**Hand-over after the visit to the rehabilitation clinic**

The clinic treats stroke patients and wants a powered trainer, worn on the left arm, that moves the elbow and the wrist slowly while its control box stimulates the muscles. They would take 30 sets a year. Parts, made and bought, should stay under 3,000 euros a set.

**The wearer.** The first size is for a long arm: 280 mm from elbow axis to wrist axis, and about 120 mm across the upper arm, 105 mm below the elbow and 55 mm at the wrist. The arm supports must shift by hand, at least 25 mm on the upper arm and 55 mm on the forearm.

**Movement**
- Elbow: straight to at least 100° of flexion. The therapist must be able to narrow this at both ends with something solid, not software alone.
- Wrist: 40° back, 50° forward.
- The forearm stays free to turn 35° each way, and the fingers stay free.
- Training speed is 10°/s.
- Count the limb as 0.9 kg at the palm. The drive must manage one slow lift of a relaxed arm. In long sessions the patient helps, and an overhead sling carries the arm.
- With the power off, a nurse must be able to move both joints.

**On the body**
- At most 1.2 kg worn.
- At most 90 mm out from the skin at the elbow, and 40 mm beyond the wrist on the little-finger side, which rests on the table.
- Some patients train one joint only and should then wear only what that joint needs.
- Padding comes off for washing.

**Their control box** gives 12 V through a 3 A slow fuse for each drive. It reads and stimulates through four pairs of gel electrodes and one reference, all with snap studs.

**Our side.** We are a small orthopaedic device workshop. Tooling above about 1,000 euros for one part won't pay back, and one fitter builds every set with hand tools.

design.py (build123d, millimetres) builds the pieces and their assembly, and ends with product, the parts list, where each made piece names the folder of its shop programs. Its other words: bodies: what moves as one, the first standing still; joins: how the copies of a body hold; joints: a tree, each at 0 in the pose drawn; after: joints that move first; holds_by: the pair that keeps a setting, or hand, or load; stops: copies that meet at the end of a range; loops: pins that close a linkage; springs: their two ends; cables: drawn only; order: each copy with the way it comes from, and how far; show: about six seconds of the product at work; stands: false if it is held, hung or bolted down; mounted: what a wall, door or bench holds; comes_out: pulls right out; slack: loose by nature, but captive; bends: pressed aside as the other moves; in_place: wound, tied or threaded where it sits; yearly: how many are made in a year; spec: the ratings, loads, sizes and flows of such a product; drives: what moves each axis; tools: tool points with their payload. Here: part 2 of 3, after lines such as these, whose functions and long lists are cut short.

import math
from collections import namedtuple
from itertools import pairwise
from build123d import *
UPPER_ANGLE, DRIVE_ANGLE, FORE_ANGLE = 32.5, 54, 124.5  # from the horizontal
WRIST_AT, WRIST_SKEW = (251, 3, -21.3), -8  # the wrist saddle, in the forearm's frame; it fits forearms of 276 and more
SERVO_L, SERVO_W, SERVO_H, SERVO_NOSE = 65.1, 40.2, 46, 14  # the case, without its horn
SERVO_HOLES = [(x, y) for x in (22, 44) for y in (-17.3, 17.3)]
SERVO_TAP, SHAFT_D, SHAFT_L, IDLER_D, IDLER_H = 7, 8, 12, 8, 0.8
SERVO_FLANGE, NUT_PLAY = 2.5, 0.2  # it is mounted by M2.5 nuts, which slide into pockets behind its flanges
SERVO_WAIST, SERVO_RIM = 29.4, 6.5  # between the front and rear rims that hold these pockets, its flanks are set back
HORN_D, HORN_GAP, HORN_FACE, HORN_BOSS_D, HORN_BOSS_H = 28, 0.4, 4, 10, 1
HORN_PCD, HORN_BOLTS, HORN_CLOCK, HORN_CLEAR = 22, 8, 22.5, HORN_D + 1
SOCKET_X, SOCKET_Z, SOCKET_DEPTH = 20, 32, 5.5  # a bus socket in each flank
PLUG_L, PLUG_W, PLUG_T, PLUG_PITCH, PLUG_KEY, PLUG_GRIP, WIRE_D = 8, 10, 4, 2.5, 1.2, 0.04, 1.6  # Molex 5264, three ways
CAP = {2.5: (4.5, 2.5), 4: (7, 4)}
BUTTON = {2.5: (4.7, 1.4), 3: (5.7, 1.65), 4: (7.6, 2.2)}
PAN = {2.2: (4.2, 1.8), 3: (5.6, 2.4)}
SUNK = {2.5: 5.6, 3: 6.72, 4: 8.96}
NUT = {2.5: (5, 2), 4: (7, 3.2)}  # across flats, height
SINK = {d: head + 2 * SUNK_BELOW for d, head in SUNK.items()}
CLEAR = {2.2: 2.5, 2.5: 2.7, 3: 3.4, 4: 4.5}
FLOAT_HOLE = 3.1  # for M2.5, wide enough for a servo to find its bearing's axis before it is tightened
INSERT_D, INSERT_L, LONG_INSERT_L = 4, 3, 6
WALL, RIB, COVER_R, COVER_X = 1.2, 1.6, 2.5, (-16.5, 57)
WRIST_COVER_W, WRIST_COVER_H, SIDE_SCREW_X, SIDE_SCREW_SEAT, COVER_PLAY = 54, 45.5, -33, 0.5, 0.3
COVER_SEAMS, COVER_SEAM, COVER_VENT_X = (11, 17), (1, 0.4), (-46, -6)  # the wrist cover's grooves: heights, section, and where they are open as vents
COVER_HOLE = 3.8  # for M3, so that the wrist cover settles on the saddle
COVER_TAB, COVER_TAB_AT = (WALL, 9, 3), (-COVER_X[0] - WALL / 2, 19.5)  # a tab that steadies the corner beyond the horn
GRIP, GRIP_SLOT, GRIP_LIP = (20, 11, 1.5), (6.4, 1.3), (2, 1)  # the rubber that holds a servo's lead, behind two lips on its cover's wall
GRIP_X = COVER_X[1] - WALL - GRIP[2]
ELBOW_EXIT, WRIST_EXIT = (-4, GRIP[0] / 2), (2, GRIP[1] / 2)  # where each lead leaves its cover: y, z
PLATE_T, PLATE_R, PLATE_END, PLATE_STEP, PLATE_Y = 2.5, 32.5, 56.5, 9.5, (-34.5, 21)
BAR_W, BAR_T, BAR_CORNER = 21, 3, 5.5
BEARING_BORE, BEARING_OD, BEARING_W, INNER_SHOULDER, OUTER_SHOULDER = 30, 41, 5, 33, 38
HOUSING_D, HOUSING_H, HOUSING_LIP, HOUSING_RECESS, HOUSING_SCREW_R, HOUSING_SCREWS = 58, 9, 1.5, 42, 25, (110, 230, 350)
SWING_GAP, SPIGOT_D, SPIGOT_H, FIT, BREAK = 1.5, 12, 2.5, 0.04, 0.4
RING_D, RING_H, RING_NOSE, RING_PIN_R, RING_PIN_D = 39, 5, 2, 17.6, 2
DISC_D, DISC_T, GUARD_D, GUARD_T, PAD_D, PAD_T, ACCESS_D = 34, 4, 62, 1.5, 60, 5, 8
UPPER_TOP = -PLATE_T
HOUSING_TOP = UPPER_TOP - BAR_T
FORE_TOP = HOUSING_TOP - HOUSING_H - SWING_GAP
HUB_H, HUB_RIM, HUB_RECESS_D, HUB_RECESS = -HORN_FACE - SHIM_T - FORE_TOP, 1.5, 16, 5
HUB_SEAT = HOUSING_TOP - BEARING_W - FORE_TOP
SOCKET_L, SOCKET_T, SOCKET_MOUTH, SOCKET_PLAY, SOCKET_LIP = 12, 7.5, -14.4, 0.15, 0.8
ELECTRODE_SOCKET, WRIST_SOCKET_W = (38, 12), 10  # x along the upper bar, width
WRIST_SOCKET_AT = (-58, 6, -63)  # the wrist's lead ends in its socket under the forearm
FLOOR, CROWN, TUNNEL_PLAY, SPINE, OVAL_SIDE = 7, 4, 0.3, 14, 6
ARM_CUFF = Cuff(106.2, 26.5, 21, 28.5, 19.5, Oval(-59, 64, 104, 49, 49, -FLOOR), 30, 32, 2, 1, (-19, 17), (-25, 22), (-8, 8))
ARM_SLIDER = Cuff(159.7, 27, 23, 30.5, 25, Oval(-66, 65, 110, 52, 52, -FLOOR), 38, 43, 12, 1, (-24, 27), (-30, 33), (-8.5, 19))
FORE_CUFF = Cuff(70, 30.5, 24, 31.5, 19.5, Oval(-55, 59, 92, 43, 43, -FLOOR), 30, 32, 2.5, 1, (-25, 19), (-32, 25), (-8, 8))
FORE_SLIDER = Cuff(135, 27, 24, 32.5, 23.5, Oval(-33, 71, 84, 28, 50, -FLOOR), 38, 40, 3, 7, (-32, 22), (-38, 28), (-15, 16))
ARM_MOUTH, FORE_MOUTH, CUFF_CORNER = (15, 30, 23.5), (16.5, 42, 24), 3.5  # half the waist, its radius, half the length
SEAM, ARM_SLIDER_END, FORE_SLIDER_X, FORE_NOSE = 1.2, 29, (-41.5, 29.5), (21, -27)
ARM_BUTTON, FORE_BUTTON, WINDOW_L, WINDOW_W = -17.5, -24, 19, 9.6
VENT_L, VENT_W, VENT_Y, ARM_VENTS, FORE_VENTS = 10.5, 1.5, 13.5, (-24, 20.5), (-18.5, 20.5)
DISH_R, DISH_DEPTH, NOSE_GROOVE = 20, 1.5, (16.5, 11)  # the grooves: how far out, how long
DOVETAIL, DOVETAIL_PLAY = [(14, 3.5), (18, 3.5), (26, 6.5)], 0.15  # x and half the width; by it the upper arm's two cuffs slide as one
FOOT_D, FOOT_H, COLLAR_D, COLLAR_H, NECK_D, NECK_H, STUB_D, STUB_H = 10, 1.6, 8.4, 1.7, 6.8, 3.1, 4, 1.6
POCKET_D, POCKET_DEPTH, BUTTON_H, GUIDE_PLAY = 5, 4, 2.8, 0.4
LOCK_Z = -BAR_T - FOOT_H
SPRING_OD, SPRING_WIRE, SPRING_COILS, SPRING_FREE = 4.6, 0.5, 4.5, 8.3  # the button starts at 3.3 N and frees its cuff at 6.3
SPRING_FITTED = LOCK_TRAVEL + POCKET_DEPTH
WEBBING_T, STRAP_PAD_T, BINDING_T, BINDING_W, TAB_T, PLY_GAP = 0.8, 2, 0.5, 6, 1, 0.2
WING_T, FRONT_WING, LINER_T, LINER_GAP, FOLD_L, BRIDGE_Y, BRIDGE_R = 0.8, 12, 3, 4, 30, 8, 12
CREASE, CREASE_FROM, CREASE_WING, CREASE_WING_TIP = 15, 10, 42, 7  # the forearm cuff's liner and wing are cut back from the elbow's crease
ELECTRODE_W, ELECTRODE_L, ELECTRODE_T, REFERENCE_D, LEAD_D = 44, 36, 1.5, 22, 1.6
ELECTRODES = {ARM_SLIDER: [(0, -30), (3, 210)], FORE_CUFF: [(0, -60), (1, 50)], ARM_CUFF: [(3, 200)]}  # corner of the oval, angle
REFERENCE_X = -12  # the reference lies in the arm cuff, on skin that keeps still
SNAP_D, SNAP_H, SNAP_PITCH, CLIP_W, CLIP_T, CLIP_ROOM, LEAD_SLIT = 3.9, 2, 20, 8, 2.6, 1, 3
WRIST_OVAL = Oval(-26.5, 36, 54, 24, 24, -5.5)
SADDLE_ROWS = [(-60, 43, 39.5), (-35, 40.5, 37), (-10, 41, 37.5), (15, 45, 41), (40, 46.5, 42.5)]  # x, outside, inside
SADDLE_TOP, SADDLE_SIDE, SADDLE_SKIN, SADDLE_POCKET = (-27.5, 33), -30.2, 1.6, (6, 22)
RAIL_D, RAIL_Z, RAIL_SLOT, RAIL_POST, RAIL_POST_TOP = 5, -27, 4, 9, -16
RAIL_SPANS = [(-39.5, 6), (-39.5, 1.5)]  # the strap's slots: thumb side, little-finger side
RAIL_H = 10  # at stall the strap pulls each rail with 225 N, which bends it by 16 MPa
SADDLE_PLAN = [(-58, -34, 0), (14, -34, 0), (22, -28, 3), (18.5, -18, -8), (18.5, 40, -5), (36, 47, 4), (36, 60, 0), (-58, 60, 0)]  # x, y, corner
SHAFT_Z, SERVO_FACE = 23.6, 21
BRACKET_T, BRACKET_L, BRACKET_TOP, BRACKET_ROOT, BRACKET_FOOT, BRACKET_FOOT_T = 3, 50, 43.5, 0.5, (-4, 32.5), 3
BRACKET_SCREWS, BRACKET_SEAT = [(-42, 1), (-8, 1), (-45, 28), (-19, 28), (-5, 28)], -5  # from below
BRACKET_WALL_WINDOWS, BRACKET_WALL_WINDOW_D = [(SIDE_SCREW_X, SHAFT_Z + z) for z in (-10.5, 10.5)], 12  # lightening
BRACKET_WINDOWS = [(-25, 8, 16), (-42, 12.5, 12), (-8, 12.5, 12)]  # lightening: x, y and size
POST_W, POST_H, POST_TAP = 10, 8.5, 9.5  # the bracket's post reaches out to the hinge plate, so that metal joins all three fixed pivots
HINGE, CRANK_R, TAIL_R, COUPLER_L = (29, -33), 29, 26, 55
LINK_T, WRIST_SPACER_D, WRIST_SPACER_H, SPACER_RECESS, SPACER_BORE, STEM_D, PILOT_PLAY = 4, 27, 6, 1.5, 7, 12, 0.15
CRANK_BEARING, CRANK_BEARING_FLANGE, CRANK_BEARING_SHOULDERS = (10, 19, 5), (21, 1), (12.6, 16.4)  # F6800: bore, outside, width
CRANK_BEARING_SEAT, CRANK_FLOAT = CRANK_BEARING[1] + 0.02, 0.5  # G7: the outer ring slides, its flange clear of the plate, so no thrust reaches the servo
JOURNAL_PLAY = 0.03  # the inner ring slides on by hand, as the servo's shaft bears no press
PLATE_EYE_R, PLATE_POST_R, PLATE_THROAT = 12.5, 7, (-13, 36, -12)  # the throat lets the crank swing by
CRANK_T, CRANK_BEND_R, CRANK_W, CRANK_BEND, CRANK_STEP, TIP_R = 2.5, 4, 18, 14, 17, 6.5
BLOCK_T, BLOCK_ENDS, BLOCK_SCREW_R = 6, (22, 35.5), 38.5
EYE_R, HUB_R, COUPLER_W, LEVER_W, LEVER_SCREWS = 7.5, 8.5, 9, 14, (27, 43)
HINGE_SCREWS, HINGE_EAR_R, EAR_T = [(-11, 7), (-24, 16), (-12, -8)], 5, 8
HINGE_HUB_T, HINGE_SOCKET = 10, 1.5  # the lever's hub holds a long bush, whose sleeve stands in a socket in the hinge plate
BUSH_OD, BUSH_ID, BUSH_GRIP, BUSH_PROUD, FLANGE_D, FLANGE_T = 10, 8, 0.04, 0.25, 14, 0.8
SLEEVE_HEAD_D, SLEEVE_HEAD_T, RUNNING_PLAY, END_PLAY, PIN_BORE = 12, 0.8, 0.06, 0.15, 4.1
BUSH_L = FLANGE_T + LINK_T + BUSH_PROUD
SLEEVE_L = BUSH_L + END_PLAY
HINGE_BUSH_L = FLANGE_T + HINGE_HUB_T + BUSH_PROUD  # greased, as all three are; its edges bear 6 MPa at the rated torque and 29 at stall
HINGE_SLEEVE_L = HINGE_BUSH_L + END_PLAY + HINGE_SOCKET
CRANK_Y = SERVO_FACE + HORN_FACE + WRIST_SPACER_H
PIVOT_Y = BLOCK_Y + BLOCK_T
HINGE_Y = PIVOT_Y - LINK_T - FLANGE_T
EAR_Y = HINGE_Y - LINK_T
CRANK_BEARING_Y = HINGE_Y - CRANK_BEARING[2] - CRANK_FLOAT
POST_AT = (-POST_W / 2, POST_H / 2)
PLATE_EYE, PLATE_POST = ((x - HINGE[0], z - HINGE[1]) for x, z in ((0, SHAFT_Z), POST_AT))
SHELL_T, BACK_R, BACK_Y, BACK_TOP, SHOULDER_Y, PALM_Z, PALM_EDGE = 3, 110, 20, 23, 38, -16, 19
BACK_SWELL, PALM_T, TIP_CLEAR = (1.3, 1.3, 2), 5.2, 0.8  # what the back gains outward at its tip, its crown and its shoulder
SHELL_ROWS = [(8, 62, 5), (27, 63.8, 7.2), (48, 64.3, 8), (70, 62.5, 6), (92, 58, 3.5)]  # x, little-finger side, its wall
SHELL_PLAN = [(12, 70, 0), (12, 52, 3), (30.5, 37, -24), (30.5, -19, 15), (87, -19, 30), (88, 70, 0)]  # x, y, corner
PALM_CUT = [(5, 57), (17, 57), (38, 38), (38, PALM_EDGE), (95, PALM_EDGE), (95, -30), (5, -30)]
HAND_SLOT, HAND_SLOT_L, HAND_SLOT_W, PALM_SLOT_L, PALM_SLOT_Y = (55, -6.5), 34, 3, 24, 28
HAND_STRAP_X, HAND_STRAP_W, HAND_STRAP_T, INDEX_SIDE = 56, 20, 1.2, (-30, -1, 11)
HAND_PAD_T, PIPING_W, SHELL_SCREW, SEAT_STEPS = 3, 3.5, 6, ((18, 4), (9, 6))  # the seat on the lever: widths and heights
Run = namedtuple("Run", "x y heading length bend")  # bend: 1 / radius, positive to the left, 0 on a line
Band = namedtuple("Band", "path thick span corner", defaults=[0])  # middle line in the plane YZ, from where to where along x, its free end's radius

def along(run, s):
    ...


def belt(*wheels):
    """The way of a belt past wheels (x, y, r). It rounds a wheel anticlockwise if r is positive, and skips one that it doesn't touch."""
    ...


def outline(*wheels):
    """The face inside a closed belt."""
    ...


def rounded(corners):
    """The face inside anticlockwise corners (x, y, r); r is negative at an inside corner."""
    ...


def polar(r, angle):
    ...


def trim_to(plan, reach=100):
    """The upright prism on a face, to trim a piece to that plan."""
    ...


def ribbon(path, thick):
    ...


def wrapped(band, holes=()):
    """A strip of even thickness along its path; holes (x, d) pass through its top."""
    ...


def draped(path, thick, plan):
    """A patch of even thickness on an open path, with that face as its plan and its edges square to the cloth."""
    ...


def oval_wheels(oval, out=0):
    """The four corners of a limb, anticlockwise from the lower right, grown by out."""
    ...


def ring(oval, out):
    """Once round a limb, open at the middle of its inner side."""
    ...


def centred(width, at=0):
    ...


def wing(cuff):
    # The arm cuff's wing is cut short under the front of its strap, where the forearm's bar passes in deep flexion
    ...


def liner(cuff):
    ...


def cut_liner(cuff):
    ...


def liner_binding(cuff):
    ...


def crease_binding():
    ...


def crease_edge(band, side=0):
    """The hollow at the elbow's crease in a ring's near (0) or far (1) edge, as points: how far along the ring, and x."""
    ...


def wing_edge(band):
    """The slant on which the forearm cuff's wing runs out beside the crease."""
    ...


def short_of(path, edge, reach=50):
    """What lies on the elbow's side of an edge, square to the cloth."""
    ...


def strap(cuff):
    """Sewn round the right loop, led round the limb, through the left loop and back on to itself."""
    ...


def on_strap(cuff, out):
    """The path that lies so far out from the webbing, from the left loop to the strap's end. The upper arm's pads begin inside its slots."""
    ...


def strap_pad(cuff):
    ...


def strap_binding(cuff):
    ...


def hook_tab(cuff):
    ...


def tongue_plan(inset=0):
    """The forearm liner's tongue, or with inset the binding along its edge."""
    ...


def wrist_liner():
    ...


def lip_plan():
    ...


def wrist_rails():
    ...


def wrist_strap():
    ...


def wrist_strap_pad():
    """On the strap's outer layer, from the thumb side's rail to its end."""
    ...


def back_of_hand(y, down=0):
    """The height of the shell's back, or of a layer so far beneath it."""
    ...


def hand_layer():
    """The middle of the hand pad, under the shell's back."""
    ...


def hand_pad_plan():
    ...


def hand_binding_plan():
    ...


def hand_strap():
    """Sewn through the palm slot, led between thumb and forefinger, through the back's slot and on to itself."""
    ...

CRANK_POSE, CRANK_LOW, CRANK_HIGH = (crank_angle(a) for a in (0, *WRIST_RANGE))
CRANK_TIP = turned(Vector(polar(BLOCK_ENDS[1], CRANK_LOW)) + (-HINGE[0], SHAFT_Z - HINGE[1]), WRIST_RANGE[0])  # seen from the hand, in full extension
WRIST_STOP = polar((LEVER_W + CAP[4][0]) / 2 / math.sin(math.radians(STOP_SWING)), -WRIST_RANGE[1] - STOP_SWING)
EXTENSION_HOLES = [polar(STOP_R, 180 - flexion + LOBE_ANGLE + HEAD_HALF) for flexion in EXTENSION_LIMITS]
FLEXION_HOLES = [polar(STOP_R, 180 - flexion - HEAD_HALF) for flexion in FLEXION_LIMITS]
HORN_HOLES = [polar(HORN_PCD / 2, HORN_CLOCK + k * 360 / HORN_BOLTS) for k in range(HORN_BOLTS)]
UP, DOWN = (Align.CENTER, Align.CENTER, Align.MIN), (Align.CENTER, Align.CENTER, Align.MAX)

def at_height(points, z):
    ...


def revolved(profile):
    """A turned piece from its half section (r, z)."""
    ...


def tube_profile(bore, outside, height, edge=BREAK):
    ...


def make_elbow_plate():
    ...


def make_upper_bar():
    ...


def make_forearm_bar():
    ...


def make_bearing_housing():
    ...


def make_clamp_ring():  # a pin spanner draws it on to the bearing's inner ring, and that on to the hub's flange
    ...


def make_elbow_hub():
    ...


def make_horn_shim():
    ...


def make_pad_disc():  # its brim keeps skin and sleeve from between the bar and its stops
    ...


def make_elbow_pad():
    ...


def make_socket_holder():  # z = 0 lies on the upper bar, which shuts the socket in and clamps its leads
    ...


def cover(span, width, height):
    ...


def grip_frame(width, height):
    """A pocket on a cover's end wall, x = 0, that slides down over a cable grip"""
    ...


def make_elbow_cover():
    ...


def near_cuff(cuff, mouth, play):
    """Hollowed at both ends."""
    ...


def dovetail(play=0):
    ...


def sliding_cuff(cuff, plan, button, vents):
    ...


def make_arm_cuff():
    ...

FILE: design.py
def make_forearm_cuff():
    with BuildPart() as part:
        add(near_cuff(FORE_CUFF, FORE_MOUTH, 0))
        with Locations(*((x, 0, -FLOOR) for x in FORE_CUFF.screws)):
            Hole(CLEAR[3] / 2, FLOOR + 1)
        with BuildSketch(Plane.XY.offset(-BAR_T)):  # its mouth opens for the bar's bow
            Polygon((-25, 0), (-10, 0), (-10, BAR_W / 2), (-25, BAR_W / 2 + 9), align=None)
        extrude(amount=BAR_T + TUNNEL_PLAY, mode=Mode.SUBTRACT)
    return part.part


def make_arm_slider():
    (waist, r, end), c, shift = ARM_MOUTH, CUFF_CORNER, ARM_CUFF.at - ARM_SLIDER.at
    side = [(ARM_SLIDER_END - c, ARM_SLIDER.half - c, c), (shift + end + SEAM + c, ARM_SLIDER.half - c, c), (shift + end - c, ARM_CUFF.half - c, -c - SEAM)]
    plan = outline(*side, (shift + waist + r, 0, r - SEAM), *((x, -y, r) for x, y, r in side[::-1]))
    with BuildPart() as part:
        add(sliding_cuff(ARM_SLIDER, plan, ARM_BUTTON, ARM_VENTS))
        with BuildSketch(Plane.XY.offset(-FLOOR)):
            with Locations((shift, 0)):
                add(dovetail(DOVETAIL_PLAY))
        extrude(amount=FLOOR - 1, mode=Mode.SUBTRACT)
    return part.part


def make_forearm_slider():
    (near, far), (narrow, shoulder), half = FORE_SLIDER_X, FORE_NOSE, FORE_SLIDER.half
    side = [(far, 0, 150), (far - 1.5, half, 5), (shoulder, half, 10), (near, narrow, 4)]
    with BuildPart() as part:
        add(sliding_cuff(FORE_SLIDER, rounded(side + [(x, -y, r) for x, y, r in side[:0:-1]]), FORE_BUTTON, FORE_VENTS))
        with BuildSketch():
            with Locations((FORE_BUTTON - (WINDOW_L - WINDOW_W) / 2, 0)):
                SlotOverall(WINDOW_L, WINDOW_W)
            with Locations((FORE_BUTTON, 0)):
                Circle(WINDOW_W / 2 + 0.1, mode=Mode.SUBTRACT)
        extrude(amount=2 * CROWN, mode=Mode.SUBTRACT)
        with Locations(*((near, way * NOSE_GROOVE[0], 0) for way in (1, -1))):
            Box(2 * NOSE_GROOVE[1], VENT_W, CROWN, align=UP, mode=Mode.SUBTRACT)
    return part.part


def lock_pin_profile():
    """The spring holds the foot against the bar; the collar then stands in a seat, and the button sinks it below the bar."""
    foot, collar, neck, stub, pocket = FOOT_D / 2, COLLAR_D / 2, NECK_D / 2, (STUB_D - 0.06) / 2, POCKET_D / 2
    step, top = FOOT_H + COLLAR_H, FOOT_H + COLLAR_H + NECK_H
    lower = [(0, POCKET_DEPTH), (pocket, POCKET_DEPTH), (pocket, 0), (foot - 0.3, 0), (foot, 0.3), (foot, FOOT_H), (collar, FOOT_H)]
    return [*lower, (collar, step - 0.2), (collar - 0.2, step), (neck, step), (neck, top), (stub, top), (stub, top + STUB_H - 0.3), (stub - 0.3, top + STUB_H), (0, top + STUB_H)]


def make_lock_pin():
    return revolved(lock_pin_profile())


def make_lock_button():
    with BuildPart() as part:
        Cylinder(NECK_D / 2, BUTTON_H, align=UP)
        fillet(edges().group_by(Axis.Z)[-1], 0.9)
        Hole(STUB_D / 2, STUB_H + 0.1)
    return part.part


def make_lock_spring():
    with BuildPart() as part:
        Cylinder(SPRING_OD / 2, SPRING_FITTED, align=UP)
        Hole(SPRING_OD / 2 - SPRING_WIRE)
    return part.part


def wing_holes(cuff):
    return [(x, CLEAR[3]) for x in cuff.screws]


def make_arm_cuff_wing():
    return wrapped(wing(ARM_CUFF), wing_holes(ARM_CUFF))


def make_arm_cuff_liner():
    return cut_liner(ARM_CUFF)


def make_arm_cuff_liner_binding():
    return wrapped(liner_binding(ARM_CUFF))


def make_arm_cuff_strap():
    return wrapped(strap(ARM_CUFF))


def make_arm_cuff_strap_pad():
    return wrapped(strap_pad(ARM_CUFF))


def make_arm_cuff_strap_binding():
    return wrapped(strap_binding(ARM_CUFF))


def make_arm_cuff_hook_tab():
    return wrapped(hook_tab(ARM_CUFF))


def make_arm_slider_wing():
    return wrapped(wing(ARM_SLIDER), wing_holes(ARM_SLIDER))


def make_arm_slider_liner():
    return cut_liner(ARM_SLIDER)


def make_arm_slider_liner_binding():
    return wrapped(liner_binding(ARM_SLIDER))


def make_arm_slider_strap():
    return wrapped(strap(ARM_SLIDER))


def make_arm_slider_strap_pad():
    return wrapped(strap_pad(ARM_SLIDER))


def make_arm_slider_strap_binding():
    return wrapped(strap_binding(ARM_SLIDER))


def make_arm_slider_hook_tab():
    return wrapped(hook_tab(ARM_SLIDER))


def make_forearm_cuff_wing():
    band = wing(FORE_CUFF)
    with BuildPart() as part:
        add(wrapped(band, wing_holes(FORE_CUFF)))
        add(short_of(band.path, wing_edge(band)), mode=Mode.SUBTRACT)
    return part.part


def make_forearm_cuff_liner():
    band = liner(FORE_CUFF)
    with BuildPart() as part:
        add(cut_liner(FORE_CUFF))
        add(short_of(band.path, crease_edge(band)), mode=Mode.SUBTRACT)
    return part.part


def make_crease_binding():
    band = crease_binding()
    with BuildPart() as part:
        add(wrapped(band._replace(span=(band.span[0], band.span[1] + 2 * CREASE))))
        add(short_of(band.path, crease_edge(band, 1)), mode=Mode.INTERSECT)
        add(wrapped(band))
        add(short_of(band.path, crease_edge(band)), mode=Mode.SUBTRACT)
    return part.part


def make_forearm_cuff_liner_binding():
    return wrapped(liner_binding(FORE_CUFF))


def make_forearm_cuff_strap():
    return wrapped(strap(FORE_CUFF))


def make_forearm_cuff_strap_pad():
    return wrapped(strap_pad(FORE_CUFF))


def make_forearm_cuff_strap_binding():
    return wrapped(strap_binding(FORE_CUFF))


def make_forearm_slider_wing():
    return wrapped(wing(FORE_SLIDER), wing_holes(FORE_SLIDER))


def make_forearm_slider_liner_binding():
    return wrapped(liner_binding(FORE_SLIDER))


def make_forearm_slider_strap():
    return wrapped(strap(FORE_SLIDER))


def make_forearm_slider_strap_pad():
    return wrapped(strap_pad(FORE_SLIDER))


def make_forearm_slider_strap_binding():
    return wrapped(strap_binding(FORE_SLIDER))


def make_forearm_slider_hook_tab():
    return wrapped(hook_tab(FORE_SLIDER))


def make_forearm_slider_liner():
    band = liner(FORE_SLIDER)
    with BuildPart() as part:
        add(wrapped(band))
        add(draped(band.path[3:6], band.thick, tongue_plan()))
    return part.part


def make_tongue_binding():
    return draped(liner_binding(FORE_SLIDER).path[3:6], BINDING_T, tongue_plan(BINDING_W))


# Wrist drive
def saddle_section(x, outside, inside):
    """The saddle across the forearm: a flat top for the servo, hollow to the wrist, flaring on the little-finger side."""
    oval = WRIST_OVAL
    start, end = (oval.left + oval.r_left, oval.top), (oval.right - oval.r_right, oval.top)
    hem = oval.top - oval.r_left
    with BuildLine(Plane.YZ.offset(x)) as section:
        Bezier((SADDLE_SIDE, hem), (SADDLE_SIDE, -8), (SADDLE_SIDE + 0.5, 0), (SADDLE_TOP[0], 0))
        Line((SADDLE_TOP[0], 0), (SADDLE_TOP[1], 0))
        Bezier((SADDLE_TOP[1], 0), (SADDLE_TOP[1] + 1, -6), (outside, -16), (outside, hem))
        Line((outside, hem), (inside, hem))
        Bezier((inside, hem), (inside, hem + 14), (end[0] + 14, oval.top), end)
        Line(end, start)
        RadiusArc(start, (oval.left, hem), -oval.r_left)
        Line((oval.left, hem), (SADDLE_SIDE, hem))
    return Face(section.wire())


def hinge_outline():
    stop = (*WRIST_STOP, CAP[4][0] / 2 + 2)
    return outline((0, 0, HUB_R), PLATE_THROAT, (*PLATE_EYE, PLATE_EYE_R), (*PLATE_POST, PLATE_POST_R), *((x, z, HINGE_EAR_R) for x, z in HINGE_SCREWS[1:]), stop)


def across(y, x=0, z=0):
    """A plane across the wrist: its x along the forearm, its y outward, its z toward the thumb."""
    return Plane((x, y, z), (1, 0, 0), (0, -1, 0))


def make_wrist_saddle():
    rail_foot = RAIL_Z + RAIL_D / 2 - RAIL_H
    with BuildPart() as part:
        loft([saddle_section(*row) for row in SADDLE_ROWS])
        add(trim_to(rounded(SADDLE_PLAN)), mode=Mode.INTERSECT)
        for (y, z), (near, far) in zip(wrist_rails(), RAIL_SPANS):
            with BuildSketch(across(y + 8)):
                with Locations((near, z + RAIL_D / 2 + RAIL_SLOT)):
                    RectangleRounded(far - near, 20, RAIL_SLOT / 2, align=(Align.MIN, Align.MAX))
            extrude(amount=16, mode=Mode.SUBTRACT)
            for x, length, top in ((near - RAIL_POST, RAIL_POST, RAIL_POST_TOP), (near, far - near, z + RAIL_D / 2), (far, RAIL_POST, RAIL_POST_TOP)):
                with BuildSketch(Plane.YZ.offset(x)):
                    with Locations((y, (top + rail_foot) / 2)):
                        SlotOverall(top - rail_foot - 0.1, RAIL_D - 0.1, rotation=90)
                extrude(amount=length)
        with BuildSketch(across(EAR_Y, *HINGE)):  # the hinge plate's seat, its inserts, and a pocket that holds the hinge's nut
            add(outline((0, 0, HUB_R - 1), *((x, z, HINGE_EAR_R) for x, z in HINGE_SCREWS[1:])))
        extrude(amount=EAR_T)
        with Locations(across(EAR_Y, *HINGE)):
            with Locations(HINGE_SCREWS[1]):
                Cylinder(HINGE_EAR_R, EAR_T + 3, align=UP)
            with Locations(*HINGE_SCREWS):
                Hole(INSERT_D / 2, LONG_INSERT_L + 1)
            Hole(CLEAR[4] / 2, NUT[4][1] + 2)
        with BuildSketch(across(EAR_Y, *HINGE)):
            RegularPolygon(NUT[4][0] / 2 + NUT_PLAY, 6, major_radius=False, rotation=30)
        extrude(amount=NUT[4][1] + NUT_PLAY, mode=Mode.SUBTRACT)
        with BuildSketch(Plane.YZ.offset(SADDLE_SKIN + 1 - COVER_X[1])):  # hollow under the servo
            for near, far in ((SADDLE_SKIN - WRIST_COVER_W / 2, BRACKET_FOOT[0] - 1), SADDLE_POCKET):
                with Locations((near, 0)):
                    Rectangle(far - near, 14, align=(Align.MIN, Align.MAX))
            add(outline(*oval_wheels(WRIST_OVAL, SADDLE_SKIN)), mode=Mode.SUBTRACT)
        extrude(amount=SERVO_L, mode=Mode.SUBTRACT)
        with Locations(COVER_TAB_AT):
            Box(*(size + 2 * COVER_PLAY for size in COVER_TAB), align=DOWN, mode=Mode.SUBTRACT)
        with Locations(*at_height(BRACKET_SCREWS, BRACKET_SEAT)):
            Cylinder(SINK[3] / 2, 15, align=DOWN, mode=Mode.SUBTRACT)
            with Locations(Rot(180, 0, 0)):
                CounterSinkHole(CLEAR[3] / 2, SUNK[3] / 2, 6, counter_sink_angle=90)
    return part.part


def bracket_plan():
    """The bracket's wall, seen along the servo's shaft, with its notch for the horn."""
    with BuildSketch() as plan:
        Rectangle(BRACKET_L, BRACKET_TOP, align=(Align.MAX, Align.MIN))
        with Locations((0, SHAFT_Z)):
            Circle(HORN_CLEAR / 2, mode=Mode.SUBTRACT)
        fillet(vertices().group_by(Axis.Y)[-1], 2)
    return plan.face()


BRACKET_FOOT_Z = [SERVO_FACE - y for y in BRACKET_FOOT]
BRACKET_WALL_HOLES = [(-x, SHAFT_Z + z) for x, z in SERVO_HOLES]
BRACKET_FOOT_HOLES = [(x, 0, SERVO_FACE - y) for x, y in BRACKET_SCREWS]
BRACKET_WINDOW_HOLES = [((x, 0, SERVO_FACE - y), d) for x, y, d in BRACKET_WINDOWS]
POST_END, POST_ROOT = SERVO_FACE - EAR_Y, POST_H - BRACKET_FOOT_T


def make_servo_bracket():  # a tee with a post, with z = 0 on the servo's face
    with BuildPart() as part:
        extrude(bracket_plan(), amount=BRACKET_T, dir=(0, 0, -1))
        with Locations((0, 0, BRACKET_FOOT_Z[1])):
            Box(BRACKET_L, BRACKET_FOOT_T, BRACKET_FOOT[1] - BRACKET_FOOT[0], align=(Align.MAX, Align.MIN, Align.MIN))
        fillet([e for e in edges().filter_by(Axis.X) if abs(e.center().Y - BRACKET_FOOT_T) < 0.01 and abs(e.center().Z) < 0.01], BRACKET_ROOT)
        Box(POST_W, POST_H, -POST_END, align=(Align.MAX, Align.MIN, Align.MAX))
        with BuildSketch():
            Rectangle(POST_W + POST_ROOT, POST_H, align=(Align.MAX, Align.MIN))
            with Locations((-POST_W - POST_ROOT, POST_H)):
                Circle(POST_ROOT, mode=Mode.SUBTRACT)
        extrude(amount=BRACKET_FOOT_Z[1])
        with Locations(*BRACKET_WALL_HOLES):
            Hole(FLOAT_HOLE / 2, BRACKET_T)
        with Locations((SIDE_SCREW_X, SHAFT_Z)):
            Hole(3 / 2, BRACKET_T)
        with Locations(*BRACKET_WALL_WINDOWS):
            Hole(BRACKET_WALL_WINDOW_D / 2, BRACKET_T)
        with Locations(*(Pos(p) * Rot(90, 0, 0) for p in BRACKET_FOOT_HOLES)):
            Hole(3 / 2, POST_H)
        for p, d in BRACKET_WINDOW_HOLES:
            with Locations(Pos(p) * Rot(90, 0, 0)):
                Hole(d / 2, BRACKET_FOOT_T)
        with Locations(Pos(*POST_AT, POST_END) * Rot(180, 0, 0)):
            Hole(4 / 2, POST_TAP)
            Hole(3.3 / 2, POST_TAP + 1.5)
    return part.part


def make_wrist_cover():
    inside = WRIST_COVER_W / 2 - WALL
    with BuildPart() as part:
        add(cover((-COVER_X[1], -COVER_X[0]), WRIST_COVER_W, WRIST_COVER_H))
        with Locations(Pos(WALL - COVER_X[1], WRIST_EXIT[0]) * Rot(0, 0, 180)):  # the lead's way out, narrower than its grip
            add(grip_frame(*GRIP[:2]))
            Box(3 * WALL, 2 * PLUG_PITCH + WIRE_D + 1, WRIST_EXIT[1] + WIRE_D, align=UP, mode=Mode.SUBTRACT)
        with Locations(*((0, -inside - WALL, z) for z in COVER_SEAMS)):  # grooves along the thumb side, open in the middle
            Box(2 * COVER_X[1], 2 * COVER_SEAM[1], COVER_SEAM[0], mode=Mode.SUBTRACT)
            with Locations((sum(COVER_VENT_X) / 2, 0)):
                Box(COVER_VENT_X[1] - COVER_VENT_X[0], 3 * WALL, COVER_SEAM[0], mode=Mode.SUBTRACT)
        with Locations((-COVER_X[1], 0, COVER_SEAMS[0])):  # the lower one runs on across the end
            Box(2 * COVER_SEAM[1], WRIST_COVER_W, COVER_SEAM[0], mode=Mode.SUBTRACT)
        with Locations(COVER_TAB_AT):
            Box(*COVER_TAB, align=DOWN)
        with Locations((1, inside, 0)):  # it steps over the bracket's foot
            Box(BRACKET_L + 1 + COVER_PLAY, 3 * WALL, BRACKET_FOOT_T + COVER_PLAY, align=(Align.MAX, Align.CENTER, Align.MIN), mode=Mode.SUBTRACT)
        with Locations((SIDE_SCREW_X, SERVO_FACE + BRACKET_T, SHAFT_Z - 4)):  # bears on the bracket
            Box(8, inside - SERVO_FACE - BRACKET_T + WALL / 2, WRIST_COVER_H - SHAFT_Z + 3, align=(Align.CENTER, Align.MIN, Align.MIN))
        with Locations(across(inside + WALL + SIDE_SCREW_SEAT, SIDE_SCREW_X, SHAFT_Z)):
            Cylinder(BUTTON[3][0] / 2 + 1, WALL, align=UP)
        with BuildSketch(across(inside + WALL)):
            SlotCenterPoint((0, 0), (0, SHAFT_Z), HORN_CLEAR + 2 * COVER_PLAY)
        extrude(amount=WALL + 1, mode=Mode.SUBTRACT)
        with Locations(across(inside, SIDE_SCREW_X, SHAFT_Z), across(-inside, 0, SHAFT_Z)):
            Hole(COVER_HOLE / 2, 10)
    return part.part


def make_cable_grip():  # slit, so that it goes over a lead that has its plugs on
    with BuildPart() as part:
        with BuildSketch():
            RectangleRounded(*GRIP[:2], 1)
            SlotOverall(*GRIP_SLOT, mode=Mode.SUBTRACT)
            Rectangle(0.6, GRIP[1], align=(Align.CENTER, Align.MIN), mode=Mode.SUBTRACT)
        extrude(amount=GRIP[2])
    return part.part


def horn_spacer_profile():
    """The horn's boss centres it. Its stem centres the crank and ends in the journal for the crank's bearing."""
    bore, pilot, stem, journal, rim = SPACER_BORE / 2, HORN_BOSS_D / 2, (STEM_D - PILOT_PLAY) / 2, (CRANK_BEARING[0] - JOURNAL_PLAY) / 2, WRIST_SPACER_D / 2
    h, shoulder, end = WRIST_SPACER_H, CRANK_BEARING_Y - SERVO_FACE - HORN_FACE, CRANK_BEARING_Y + CRANK_BEARING[2] + BREAK - SERVO_FACE - HORN_FACE
    recess = [(bore, SPACER_RECESS), (pilot, SPACER_RECESS), (pilot, BREAK), (pilot + BREAK, 0)]
    flange = [(rim - BREAK, 0), (rim, BREAK), (rim, h - BREAK), (rim - BREAK, h)]
    return [*recess, *flange, (stem, h), (stem, shoulder - 0.3), (stem - 0.3, shoulder), (journal, shoulder), (journal, end - BREAK), (journal - BREAK, end), (bore, end)]


def make_horn_spacer():
    with BuildPart() as part:
        add(revolved(horn_spacer_profile()))
        with Locations(*HORN_HOLES):
            Hole(CLEAR[2.5] / 2)
    return part.part


def crank_path():
    """The crank seen edge on: it steps outward, toward -z, by two square bends."""
    r, z = CRANK_BEND_R + CRANK_T / 2, -CRANK_T / 2
    return belt((-HORN_D, z, 0), (CRANK_BEND, z - r, -r), (CRANK_BEND + 2 * r, z - CRANK_STEP + r, r), (CRANK_R + 3 * TIP_R, z - CRANK_STEP, 0))


def crank_plan(longer=0):
    """The crank seen along its axis; its flat is longer by what the step takes up."""
    half, neck = CRANK_W / 2, CRANK_BEND + 12 + longer
    return outline((0, 0, HORN_D / 2), (CRANK_BEND, -half - 3, -3), (neck, -half + 3, 3), (BLOCK_ENDS[1] + longer, 0, TIP_R), (neck, half - 3, 3), (CRANK_BEND, half + 3, -3))


def make_crank():
    with BuildPart() as part:
        with BuildSketch(Plane.XZ.offset(-HORN_D)):
            add(ribbon(crank_path(), CRANK_T))
        extrude(amount=2 * HORN_D)
        add(trim_to(crank_plan()), mode=Mode.INTERSECT)
        Hole(STEM_D / 2)
        with Locations(*HORN_HOLES):
            Hole(CLEAR[2.5] / 2)
        with Locations((CRANK_R, 0)):
            Hole(PIN_BORE / 2)
        with Locations((BLOCK_SCREW_R, 0)):
            Hole(CLEAR[3] / 2)
    return part.part


def make_crank_block():
    with BuildPart() as part:
        extrude(outline((BLOCK_ENDS[0], 0, EYE_R), (BLOCK_ENDS[1], 0, TIP_R)), amount=BLOCK_T)
        with Locations((CRANK_R, 0)):
            Hole(PIN_BORE / 2)
        with Locations((BLOCK_SCREW_R, 0)):
            Hole(3 / 2)
    return part.part


def make_coupler():
    with BuildPart() as part:
        with BuildSketch():
            Rectangle(COUPLER_L, COUPLER_W, align=(Align.MIN, Align.CENTER))
            with Locations((0, 0), (COUPLER_L, 0)):
                Circle(EYE_R)
            fillet([v for v in vertices() if abs(abs(v.Y) - COUPLER_W / 2) < 0.01], 8)
        extrude(amount=LINK_T)
        with Locations((0, 0), (COUPLER_L, 0)):
            Hole(BUSH_OD / 2)
    return part.part


def make_hand_lever():
    with BuildPart() as part:
        with BuildSketch():
            SlotCenterPoint(((LEVER_SCREWS[1] - TAIL_R) / 2, 0), (LEVER_SCREWS[1], 0), LEVER_W)
            Circle(HUB_R)
            fillet([v for v in vertices() if abs(v.X) < HUB_R and v.Y], 6)
        extrude(amount=LINK_T)
        Cylinder(HUB_R, HINGE_HUB_T, align=UP)
        Hole(BUSH_OD / 2)
        with Locations((-TAIL_R, 0)):
            Hole(4 / 2)
        with Locations(*((x, 0) for x in LEVER_SCREWS)):
            Hole(3 / 2)
    return part.part


def make_hinge_plate():  # the linkage's fixed link: it carries the wrist's hinge, its stop and the crank's bearing
    with BuildPart() as part:
        extrude(hinge_outline(), amount=LINK_T)
        Hole(PIN_BORE / 2)
        Cylinder(BUSH_ID / 2, HINGE_SOCKET, align=UP, mode=Mode.SUBTRACT)
        with Locations(PLATE_EYE):
            Hole(CRANK_BEARING_SEAT / 2)
        with Locations(WRIST_STOP):
            Hole(4 / 2)
        for d, points in ((3, HINGE_SCREWS), (4, [PLATE_POST])):
            with Locations(*(Pos(p) * Rot(180, 0, 0) for p in points)):
                CounterSinkHole(CLEAR[d] / 2, SUNK[d] / 2, counter_sink_angle=90)
    return part.part


def bush_profile(length):
    bore, seat, flange = BUSH_ID / 2, (BUSH_OD + BUSH_GRIP) / 2, FLANGE_D / 2
    return [(bore, 0), (flange, 0), (flange, FLANGE_T), (seat, FLANGE_T), (seat, length - 0.3), (seat - 0.3, length), (bore, length)]


def make_pivot_bush():
    return revolved(bush_profile(BUSH_L))


def make_hinge_bush():
    return revolved(bush_profile(HINGE_BUSH_L))


def sleeve_profile(length, stock=0):
    """With stock, its journal as it goes to the grinder."""
    bore, seat, head, top = PIN_BORE / 2, (BUSH_ID - RUNNING_PLAY) / 2 + stock, SLEEVE_HEAD_D / 2, SLEEVE_HEAD_T + length
    return [(bore, 0), (head, 0), (head, SLEEVE_HEAD_T), (seat, SLEEVE_HEAD_T), (seat, top - 0.3 - stock), (seat - 0.3 - stock, top), (bore, top)]


def make_pivot_sleeve():
    return revolved(sleeve_profile(SLEEVE_L))


def make_hinge_sleeve():
    return revolved(sleeve_profile(HINGE_SLEEVE_L))

# Hand
def shell_section(x, side, wall):
    """The shell across the hand: an arched back, a round little-finger side and a flat palm."""
    with BuildSketch(Plane.YZ.offset(x)) as section:
        with BuildLine():
            ends = []
            for down, swell, y, palm in ((0, BACK_SWELL, side, PALM_Z - PALM_T), (SHELL_T, (0, 0, 0), side - wall, PALM_Z)):
                tip, crown, knee = ((at, back_of_hand(at, down) + more) for at, more in zip((-24, BACK_Y, SHOULDER_Y), swell))
                reach = 0.58 * (y - SHOULDER_Y)
                arch = ThreePointArc(tip, crown, knee)
                Bezier(knee, arch @ 1 + (arch % 1) * reach, (y, knee[1] / 2), (y, 0))
                Bezier((y, 0), (y, palm * 0.58), (SHOULDER_Y + reach, palm), (SHOULDER_Y, palm))
                Line((SHOULDER_Y, palm), (PALM_EDGE - 4, palm))
                ends.append((tip, (PALM_EDGE - 4, palm)))
            for a, b in zip(*ends):
                Line(a, b)
        make_face()
    return section.sketch.face()


def make_hand_shell():  # its rim is drawn square and eased in the tumbler
    with BuildPart() as part:
        loft([shell_section(*row) for row in SHELL_ROWS])
        add(trim_to(rounded(SHELL_PLAN)), mode=Mode.INTERSECT)
        with BuildSketch(Plane.XY.offset(-5)):  # the palm's side is shorter
            Polygon(*PALM_CUT[::-1], align=None)
            fillet([v for v in vertices() if v.X == PALM_CUT[2][0]], 8)
        extrude(amount=-30, mode=Mode.SUBTRACT)
        for width, height in SEAT_STEPS:  # the lever's seat
            with BuildSketch(across(PIVOT_Y + height)):
                SlotCenterPoint((sum(LEVER_SCREWS) / 2, 0), (LEVER_SCREWS[1], 0), width)
            extrude(amount=height + 1.5)
        with BuildSketch(across(PIVOT_Y)):
            SlotCenterPoint((LEVER_SCREWS[1] / 2, 0), (LEVER_SCREWS[1], 0), LEVER_W + 0.4)
        extrude(amount=LINK_T + 1, mode=Mode.SUBTRACT)
        with Locations(across(PIVOT_Y, *CRANK_TIP)):  # a scallop for the crank's tip and its screw
            Cylinder(TIP_R + TIP_CLEAR, BLOCK_T + CRANK_T + BUTTON[3][1] + TIP_CLEAR, align=UP, mode=Mode.SUBTRACT)
        with Locations(*(Pos(x, PIVOT_Y + SHELL_SCREW, 0) * Rot(-90, 0, 0) for x in LEVER_SCREWS)):
            CounterSinkHole(CLEAR[3] / 2, SUNK[3] / 2, SHELL_SCREW + 1, counter_sink_angle=90)
        with BuildSketch():
            with Locations(HAND_SLOT):
                SlotOverall(HAND_SLOT_L, HAND_SLOT_W)
        extrude(amount=30, mode=Mode.SUBTRACT)
        with BuildSketch():
            with Locations((HAND_STRAP_X, PALM_SLOT_Y)):
                SlotOverall(PALM_SLOT_L, HAND_SLOT_W)
        extrude(amount=-30, mode=Mode.SUBTRACT)
    return part.part


def make_hand_pad():
    return draped(hand_layer(), HAND_PAD_T, hand_pad_plan())


def make_hand_pad_binding():
    return draped(hand_layer(), HAND_PAD_T, hand_binding_plan())


def make_hand_strap():
    return wrapped(hand_strap())


def make_wrist_liner():
    band = wrist_liner()
    with BuildPart() as part:
        add(wrapped(band))
        add(draped(band.path[3:6], band.thick, lip_plan()))
    return part.part


def make_wrist_liner_binding():
    return draped(ring(WRIST_OVAL, BINDING_T / 2)[3:6], BINDING_T, lip_plan())


def make_wrist_strap():
    return wrapped(wrist_strap())


def make_wrist_strap_pad():
    return wrapped(wrist_strap_pad())


# Bought parts
def servo_socket(side):
    """The floor of the bus socket in one flank; x points out of it."""
    return Pos(SOCKET_X, side * (SERVO_WAIST / 2 - SOCKET_DEPTH), SOCKET_Z) * Rot(0, 0, side * 90)


def make_servo_case():
    with BuildPart() as part:
        with Locations((SERVO_L / 2 - SERVO_NOSE, 0)):
            Box(SERVO_L, SERVO_W, SERVO_H, align=UP)
        chamfer(edges().filter_by(Axis.Z), 2)
        with Locations(*((SERVO_L / 2 - SERVO_NOSE, way * SERVO_W / 2, SERVO_H / 2) for way in (1, -1))):
            Box(SERVO_L, SERVO_W - SERVO_WAIST, SERVO_H - 2 * SERVO_RIM, mode=Mode.SUBTRACT)
        with Locations((0, 0, SERVO_H)):
            Cylinder(IDLER_D / 2, IDLER_H, align=UP)
        with Locations((0, 0, SERVO_H + IDLER_H)):
            Hole(3 / 2, SERVO_TAP)
        Hole(SHAFT_D / 2, SHAFT_L)
        with Locations(*SERVO_HOLES):
            Hole(CLEAR[2.5] / 2, SERVO_TAP + 0.5)
        with Locations(*((x, y, SERVO_FLANGE) for x, y in SERVO_HOLES)):
            Box(NUT[2.5][0] + NUT_PLAY, NUT[2.5][0] + 1, NUT[2.5][1] + NUT_PLAY, align=UP, mode=Mode.SUBTRACT)
        with Locations(*(servo_socket(side) * Pos(SOCKET_DEPTH, 0) for side in (1, -1))):
            Box(2 * SOCKET_DEPTH, PLUG_T - PLUG_GRIP, PLUG_W, mode=Mode.SUBTRACT)
            with Locations((0, PLUG_T / 2, PLUG_PITCH)):
                Box(2 * SOCKET_DEPTH, PLUG_KEY + 0.2, PLUG_KEY + 0.2, mode=Mode.SUBTRACT)
    return part.part


def make_servo_horn():
    with BuildPart() as part:
        add(revolved([(0, -HORN_FACE - HORN_BOSS_H), ((HORN_BOSS_D - FIT) / 2, -HORN_FACE - HORN_BOSS_H), ((HORN_BOSS_D - FIT) / 2, -HORN_FACE), (HORN_D / 2, -HORN_FACE), (HORN_D / 2, -HORN_GAP), (SHAFT_D / 2 - 0.03, -HORN_GAP), (SHAFT_D / 2 - 0.03, SHAFT_L - 0.05), (0, SHAFT_L - 0.05)]))
        with Locations(*HORN_HOLES):
            Hole(2.5 / 2)
    return part.part


def make_plug():
    with BuildPart() as part:
        Box(PLUG_L, PLUG_T, PLUG_W, align=(Align.MIN, Align.CENTER, Align.CENTER))
        with Locations((SOCKET_DEPTH / 2, PLUG_T / 2, PLUG_PITCH)):
            Box(SOCKET_DEPTH, PLUG_KEY, PLUG_KEY)
        with Locations(*((0, 0, k * PLUG_PITCH) for k in (-1, 0, 1))):
            Box(4, 1.2, 1.2, mode=Mode.SUBTRACT)
    return part.part


def skin_radius(cuff):
    return oval_wheels(cuff.oval)[0][2] - WING_T - LINER_T


def make_electrode(cuff):
    """Gel on a backing, as it lies in a liner: a pair of pads with a stud each, or the round reference with one."""
    r, pair = skin_radius(cuff) - ELECTRODE_T / 2, cuff is not ARM_CUFF
    start = -ELECTRODE_L / 2 / r
    with BuildPart() as part:
        add(wrapped(Band([Run(r * math.cos(start), r * math.sin(start), start + math.pi / 2, ELECTRODE_L, 1 / r)], ELECTRODE_T, centred(ELECTRODE_W))))
        if not pair:
            Cylinder(REFERENCE_D / 2, 4 * r, rotation=(90, 0, 0), mode=Mode.INTERSECT)
        with Locations(*(Pos(x, r, 0) * Rot(-90, 0, 0) for x in (centred(SNAP_PITCH) if pair else [0]))):
            Cylinder(SNAP_D / 2, ELECTRODE_T / 2 + SNAP_H, align=UP)
    return part.part


def make_clip(pitch):
    """The moulded end of a lead, for two studs so far apart, or for one."""
    with BuildPart() as part:
        with BuildSketch():
            RectangleRounded(pitch + CLIP_W, CLIP_W, 3)
        extrude(amount=CLIP_T)
        with Locations(*((x, 0) for x in set(centred(pitch)))):
            Cylinder((SNAP_D - PLUG_GRIP) / 2, SNAP_H + 0.1, align=UP, mode=Mode.SUBTRACT)
    return part.part


def make_socket(width):
    """Its mouth is at y = 0."""
    with BuildPart() as part:
        Box(width, SOCKET_L, SOCKET_T, align=(Align.CENTER, Align.MIN, Align.MAX))
        with Locations((0, 0, -SOCKET_T / 2)):
            Box(width - 2.4, 14, SOCKET_T - 2.4, mode=Mode.SUBTRACT)
        with Locations((0, 0, -1.5)):  # its key
            Box(2, 8, 1.5, align=(Align.CENTER, Align.MIN, Align.CENTER))
    return part.part


def make_inner_ring(bore, shoulder, width):
    return revolved(tube_profile(bore, shoulder + 0.2, width, 0.2))


def make_outer_ring(shoulders, outside, w, flange=None):
    """With the shields; flange is its diameter and thickness."""
    a, b, c = shoulders[0] / 2 + 0.15, shoulders[1] / 2 - 0.2, outside / 2
    foot = [(flange[0] / 2, 0), (flange[0] / 2, flange[1]), (c, flange[1])] if flange else [(c - 0.3, 0), (c, 0.3)]
    return revolved([(a, 0.3), (b, 0.3), (b, 0), *foot, (c, w - 0.3), (c - 0.3, w), (b, w), (b, w - 0.3), (a, w - 0.3)])


def make_screw(kind, d, length):
    with BuildPart() as part:
        Cylinder(d / 2, length, align=DOWN)
        chamfer(edges().group_by(Axis.Z)[0], 0.12 * d)
        if kind is SUNK:
            top = 0
            Cone(d / 2, SUNK[d] / 2, (SUNK[d] - d) / 2, align=DOWN)
        else:
            head, top = kind[d]
            Cylinder(head / 2, top, align=UP)
            fillet(edges().group_by(Axis.Z)[-1], top * (0.1 if kind is CAP else 0.55 if kind is PAN else 0.85))
        with BuildSketch(Plane.XY.offset(top)):
            if kind is PAN:
                Rectangle(d, d / 4)
                Rectangle(d / 4, d)
            else:
                RegularPolygon(d * (0.46 if kind is CAP else 0.36), 6)
        extrude(amount=-0.4 * d, mode=Mode.SUBTRACT)
    return part.part


def make_dowel(d, length):
    with BuildPart() as part:
        Cylinder(d / 2, length, align=UP)
        chamfer(edges().filter_by(GeomType.CIRCLE), d / 10)
    return part.part


def make_insert(length):
    with BuildPart() as part:
        Cylinder(INSERT_D / 2, length, align=DOWN)
        Hole(3 / 2)
    return part.part


def make_nut(d):
    with BuildPart() as part:
        with BuildSketch():
            RegularPolygon(NUT[d][0] / 2, 6, major_radius=False, rotation=30)
        extrude(amount=NUT[d][1])
        Hole(d / 2)
    return part.part


def make_lock_nut():
    with BuildPart() as part:
        add(make_nut(4))
        Cylinder(6.6 / 2, 5, align=UP)
        fillet(edges().group_by(Axis.Z)[-1], 0.5)
        Hole(4 / 2)
    return part.part


# Frames
SIDE = Plane.XZ.location * Pos(0, PLATE_R, 0)
UPPER, DRIVE, FORE = (SIDE * Rot(0, 0, angle) for angle in (UPPER_ANGLE, DRIVE_ANGLE, FORE_ANGLE))
WRIST = FORE * Pos(WRIST_AT) * Rot(0, 0, WRIST_SKEW)
HAND = WRIST * Pos(HINGE[0], 0, HINGE[1])
WRIST_SERVO = WRIST * across(SERVO_FACE, 0, SHAFT_Z).location * Rot(0, 0, 180)
FLIP = Rot(180, 0, 0)
C_PIN = (polar(CRANK_R, CRANK_POSE)[0], SHAFT_Z + polar(CRANK_R, CRANK_POSE)[1])
D_PIN = (HINGE[0] - TAIL_R, HINGE[1])
COUPLER_ANGLE = math.degrees(math.atan2(D_PIN[1] - C_PIN[1], D_PIN[0] - C_PIN[0]))
PIVOTS = [D_PIN, C_PIN]
SLEEVE_Y, HINGE_SLEEVE_Y = PIVOT_Y + SLEEVE_L + SLEEVE_HEAD_T, HINGE_Y - HINGE_SOCKET + HINGE_SLEEVE_L + SLEEVE_HEAD_T


def on_cuff(cuff, x=0):
    frame, top = (UPPER, UPPER_TOP) if cuff in (ARM_CUFF, ARM_SLIDER) else (FORE, FORE_TOP)
    return frame * Pos(cuff.at + x, 0, top)


def on_wrist(y, at=(0, 0), angle=0):
    """Lying across the wrist at y, with its z toward the thumb."""
    return WRIST * across(y, *at).location * Rot(0, 0, angle)


def on_crank(y):
    return on_wrist(y, (0, SHAFT_Z), CRANK_POSE)


def pairs(cuff, apart, piece):
    return [on_cuff(cuff, way * apart / 2) * piece for way in (-1, 1)]


def strap_pads(cuff, piece):
    return pairs(cuff, (cuff.pads + cuff.stripe) / 2, piece)


def strap_bindings(cuff, piece):
    return pairs(cuff, cuff.pads - BINDING_W, piece)


def liner_bindings(cuff, piece):
    return [on_cuff(cuff, x) * piece for x in (cuff.wing[0] - BINDING_W / 2, cuff.wing[1] + BINDING_W / 2)]


def round_limb(cuff, x, corner, angle):
    """At the centre of one corner of a cuff's oval; y points outward at that angle, and z anticlockwise round the limb."""
    return on_cuff(cuff, x) * Pos(0, *oval_wheels(cuff.oval)[corner][:2]) * Rot(angle, 0, 0)


def electrodes_in(cuff):
    """Over biceps and triceps, over the forearm's flexors and extensors, or the reference behind the arm."""
    return [round_limb(cuff, REFERENCE_X if cuff is ARM_CUFF else sum(cuff.liner) / 2, *at) for at in ELECTRODES[cuff]]


def clips_in(cuff):
    return [place * Pos(0, skin_radius(cuff), 0) * Rot(-90, 0, 0) for place in electrodes_in(cuff)]


def on_pads(cuff, x, run):
    """On the pads of a cuff's strap, in the middle of one of its runs; z points into the limb."""
    run = on_strap(cuff, STRAP_PAD_T)[run]
    return on_cuff(cuff, x) * Pos(0, *along(run, run.length / 2)) * Rot(math.degrees(run.heading + run.length / 2 * run.bend), 0, 0)


LOCKS = [on_cuff(ARM_SLIDER, ARM_BUTTON), on_cuff(FORE_SLIDER, FORE_BUTTON)]
FIXED_SCREWS, SLIDER_SCREWS = ([on_cuff(cuff, x) for cuff in cuffs for x in cuff.screws] for cuffs in ([FORE_CUFF], [ARM_SLIDER, FORE_SLIDER, ARM_CUFF]))
HOLDER = UPPER * Pos(0, 0, HOUSING_TOP)
STOP_SCREWS = [HOLDER * Pos(*holes[0], -HOUSING_H) * FLIP for holes in (EXTENSION_HOLES, FLEXION_HOLES)]
SERVO_PLUGS = [DRIVE * servo_socket(-1), WRIST_SERVO * servo_socket(1)]
GRIPS = [DRIVE * Pos(GRIP_X, *ELBOW_EXIT) * Rot(0, 90, 0), WRIST * Plane((-GRIP_X, *WRIST_EXIT), (0, -1, 0), (-1, 0, 0)).location]
WRIST_SOCKET = WRIST * Pos(WRIST_SOCKET_AT)
ELBOW_PLUG = on_pads(ARM_CUFF, 19, -1) * Pos(0, 10, -7) * Rot(0, 0, 180) * Rot(90, 0, 0)  # on the arm's outer side, above the forearm's way

if __name__ == "__main__":
    case, horn, plug, grip = make_servo_case(), make_servo_horn(), make_plug(), make_cable_grip()
    pin, button, spring, bush, sleeve = make_lock_pin(), make_lock_button(), make_lock_spring(), make_pivot_bush(), make_pivot_sleeve()
    assembly = Compound(
        children=[
            DRIVE * Pos(0, 0, UPPER_TOP) * make_elbow_plate(),  # Elbow plate-1
            UPPER * Pos(0, 0, HOUSING_TOP) * make_upper_bar(),  # Upper bar-1
            FORE * Pos(0, 0, FORE_TOP - BAR_T) * make_forearm_bar(),  # Forearm bar-1
            *[place * case for place in (DRIVE, WRIST_SERVO)],  # Servo case
            *[place * horn for place in (FORE, on_crank(SERVO_FACE))],  # Servo horn
            UPPER * Pos(0, 0, HOUSING_TOP - HOUSING_H) * make_bearing_housing(),  # Bearing housing-1
            HOLDER * Pos(0, 0, -BEARING_W) * make_outer_ring((INNER_SHOULDER, OUTER_SHOULDER), BEARING_OD, BEARING_W),  # Bearing outer ring-1
            FORE * Pos(0, 0, HOUSING_TOP - BEARING_W) * make_inner_ring(BEARING_BORE, INNER_SHOULDER, BEARING_W),  # Bearing inner ring-1
            FORE * Pos(0, 0, FORE_TOP + HUB_SEAT - RING_H) * make_clamp_ring(),  # Clamp ring-1
            FORE * Pos(0, 0, FORE_TOP) * make_elbow_hub(),  # Elbow hub-1
            FORE * Pos(0, 0, FORE_TOP + HUB_H) * make_horn_shim(),  # Horn shim-1
            FORE * Pos(0, 0, FORE_TOP - BAR_T - DISC_T) * make_pad_disc(),  # Pad disc-1
            FORE * Pos(0, 0, FORE_TOP - BAR_T - DISC_T - PAD_T) * make_elbow_pad(),  # Elbow pad-1
            DRIVE * make_elbow_cover(),  # Elbow cover-1
            HOLDER * make_socket_holder(),  # Socket holder-1
            on_cuff(ARM_CUFF) * make_arm_cuff(),  # Arm cuff-1
            on_cuff(ARM_SLIDER) * make_arm_slider(),  # Arm slider-1
            on_cuff(FORE_CUFF) * make_forearm_cuff(),  # Forearm cuff-1
            on_cuff(FORE_SLIDER) * make_forearm_slider(),  # Forearm slider-1
            *[place * Pos(0, 0, LOCK_Z) * pin for place in LOCKS],  # Lock pin
            *[place * Pos(0, 0, COLLAR_H + NECK_H - BAR_T) * button for place in LOCKS],  # Lock button
            *[place * Pos(0, 0, -FLOOR) * spring for place in LOCKS],  # Lock spring
            on_cuff(ARM_CUFF) * make_arm_cuff_wing(),  # Arm cuff wing-1
            on_cuff(ARM_CUFF) * make_arm_cuff_liner(),  # Arm cuff liner-1
            *liner_bindings(ARM_CUFF, make_arm_cuff_liner_binding()),  # Arm cuff liner binding
            on_cuff(ARM_CUFF) * make_arm_cuff_strap(),  # Arm cuff strap-1
            *strap_pads(ARM_CUFF, make_arm_cuff_strap_pad()),  # Arm cuff strap pad
            *strap_bindings(ARM_CUFF, make_arm_cuff_strap_binding()),  # Arm cuff strap binding
            on_cuff(ARM_CUFF) * make_arm_cuff_hook_tab(),  # Arm cuff hook tab-1
            on_cuff(ARM_SLIDER) * make_arm_slider_wing(),  # Arm slider wing-1
            on_cuff(ARM_SLIDER) * make_arm_slider_liner(),  # Arm slider liner-1
            *liner_bindings(ARM_SLIDER, make_arm_slider_liner_binding()),  # Arm slider liner binding
            on_cuff(ARM_SLIDER) * make_arm_slider_strap(),  # Arm slider strap-1
            *strap_pads(ARM_SLIDER, make_arm_slider_strap_pad()),  # Arm slider strap pad
            *strap_bindings(ARM_SLIDER, make_arm_slider_strap_binding()),  # Arm slider strap binding
            on_cuff(ARM_SLIDER) * make_arm_slider_hook_tab(),  # Arm slider hook tab-1
            on_cuff(FORE_CUFF) * make_forearm_cuff_wing(),  # Forearm cuff wing-1
            on_cuff(FORE_CUFF) * make_forearm_cuff_liner(),  # Forearm cuff liner-1
            liner_bindings(FORE_CUFF, make_forearm_cuff_liner_binding())[1],  # Forearm cuff liner binding-1
            on_cuff(FORE_CUFF) * make_crease_binding(),  # Crease binding-1
            on_cuff(FORE_CUFF) * make_forearm_cuff_strap(),  # Forearm cuff strap-1
            *strap_pads(FORE_CUFF, make_forearm_cuff_strap_pad()),  # Forearm cuff strap pad
            *strap_bindings(FORE_CUFF, make_forearm_cuff_strap_binding()),  # Forearm cuff strap binding
            on_cuff(FORE_SLIDER) * make_forearm_slider_wing(),  # Forearm slider wing-1
            on_cuff(FORE_SLIDER) * make_forearm_slider_liner(),  # Forearm slider liner-1
            *liner_bindings(FORE_SLIDER, make_forearm_slider_liner_binding()),  # Forearm slider liner binding
            on_cuff(FORE_SLIDER) * make_forearm_slider_strap(),  # Forearm slider strap-1
            *strap_pads(FORE_SLIDER, make_forearm_slider_strap_pad()),  # Forearm slider strap pad
            *strap_bindings(FORE_SLIDER, make_forearm_slider_strap_binding()),  # Forearm slider strap binding
            on_cuff(FORE_SLIDER) * make_forearm_slider_hook_tab(),  # Forearm slider hook tab-1
            on_cuff(FORE_SLIDER) * make_tongue_binding(),  # Tongue binding-1
            WRIST * make_wrist_saddle(),  # Wrist saddle-1
            on_wrist(SERVO_FACE) * make_servo_bracket(),  # Servo bracket-1
            WRIST * make_wrist_cover(),  # Wrist cover-1
            WRIST * make_wrist_liner(),  # Wrist liner-1
            WRIST * make_wrist_liner_binding(),  # Wrist liner binding-1
            WRIST * make_wrist_strap(),  # Wrist strap-1
            WRIST * make_wrist_strap_pad(),  # Wrist strap pad-1
            on_crank(SERVO_FACE + HORN_FACE) * FLIP * make_horn_spacer(),  # Horn spacer-1
            on_crank(CRANK_Y) * make_crank(),  # Crank-1
            on_crank(PIVOT_Y) * make_crank_block(),  # Crank block-1
            on_wrist(PIVOT_Y + FLANGE_T + LINK_T, C_PIN, COUPLER_ANGLE) * make_coupler(),  # Coupler-1
            on_wrist(PIVOT_Y - LINK_T, HINGE) * FLIP * make_hand_lever(),  # Hand lever-1
            on_wrist(HINGE_Y, HINGE) * make_hinge_plate(),  # Hinge plate-1
            on_crank(CRANK_BEARING_Y) * FLIP * make_inner_ring(CRANK_BEARING[0], CRANK_BEARING_SHOULDERS[0], CRANK_BEARING[2]),  # Crank bearing inner ring-1
            on_crank(CRANK_BEARING_Y) * FLIP * make_outer_ring(CRANK_BEARING_SHOULDERS, *CRANK_BEARING[1:], CRANK_BEARING_FLANGE),  # Crank bearing outer ring-1
            on_wrist(HINGE_Y, HINGE) * FLIP * make_hinge_bush(),  # Hinge bush-1
            on_wrist(HINGE_SLEEVE_Y, HINGE) * make_hinge_sleeve(),  # Hinge sleeve-1
            *[on_wrist(PIVOT_Y, at) * FLIP * bush for at in PIVOTS],  # Pivot bush
            *[on_wrist(SLEEVE_Y, at) * sleeve for at in PIVOTS],  # Pivot sleeve
            HAND * make_hand_shell(),  # Hand shell-1
            HAND * make_hand_pad(),  # Hand pad-1
            HAND * make_hand_pad_binding(),  # Hand pad binding-1
            HAND * make_hand_strap(),  # Hand strap-1
            *[place * make_electrode(ARM_SLIDER) for place in electrodes_in(ARM_SLIDER)],  # Arm electrode
            *[place * make_electrode(FORE_CUFF) for place in electrodes_in(FORE_CUFF)],  # Forearm electrode
            electrodes_in(ARM_CUFF)[0] * make_electrode(ARM_CUFF),  # Reference electrode-1
            *[place * make_clip(SNAP_PITCH) for place in clips_in(ARM_SLIDER) + clips_in(FORE_CUFF)],  # Electrode clip
            clips_in(ARM_CUFF)[0] * make_clip(0),  # Reference clip-1
            HOLDER * Pos(ELECTRODE_SOCKET[0], SOCKET_MOUTH) * make_socket(ELECTRODE_SOCKET[1]),  # Electrode socket-1
            WRIST_SOCKET * make_socket(WRIST_SOCKET_W),  # Wrist socket-1
            *[place * plug for place in (*SERVO_PLUGS, ELBOW_PLUG)],  # Servo plug
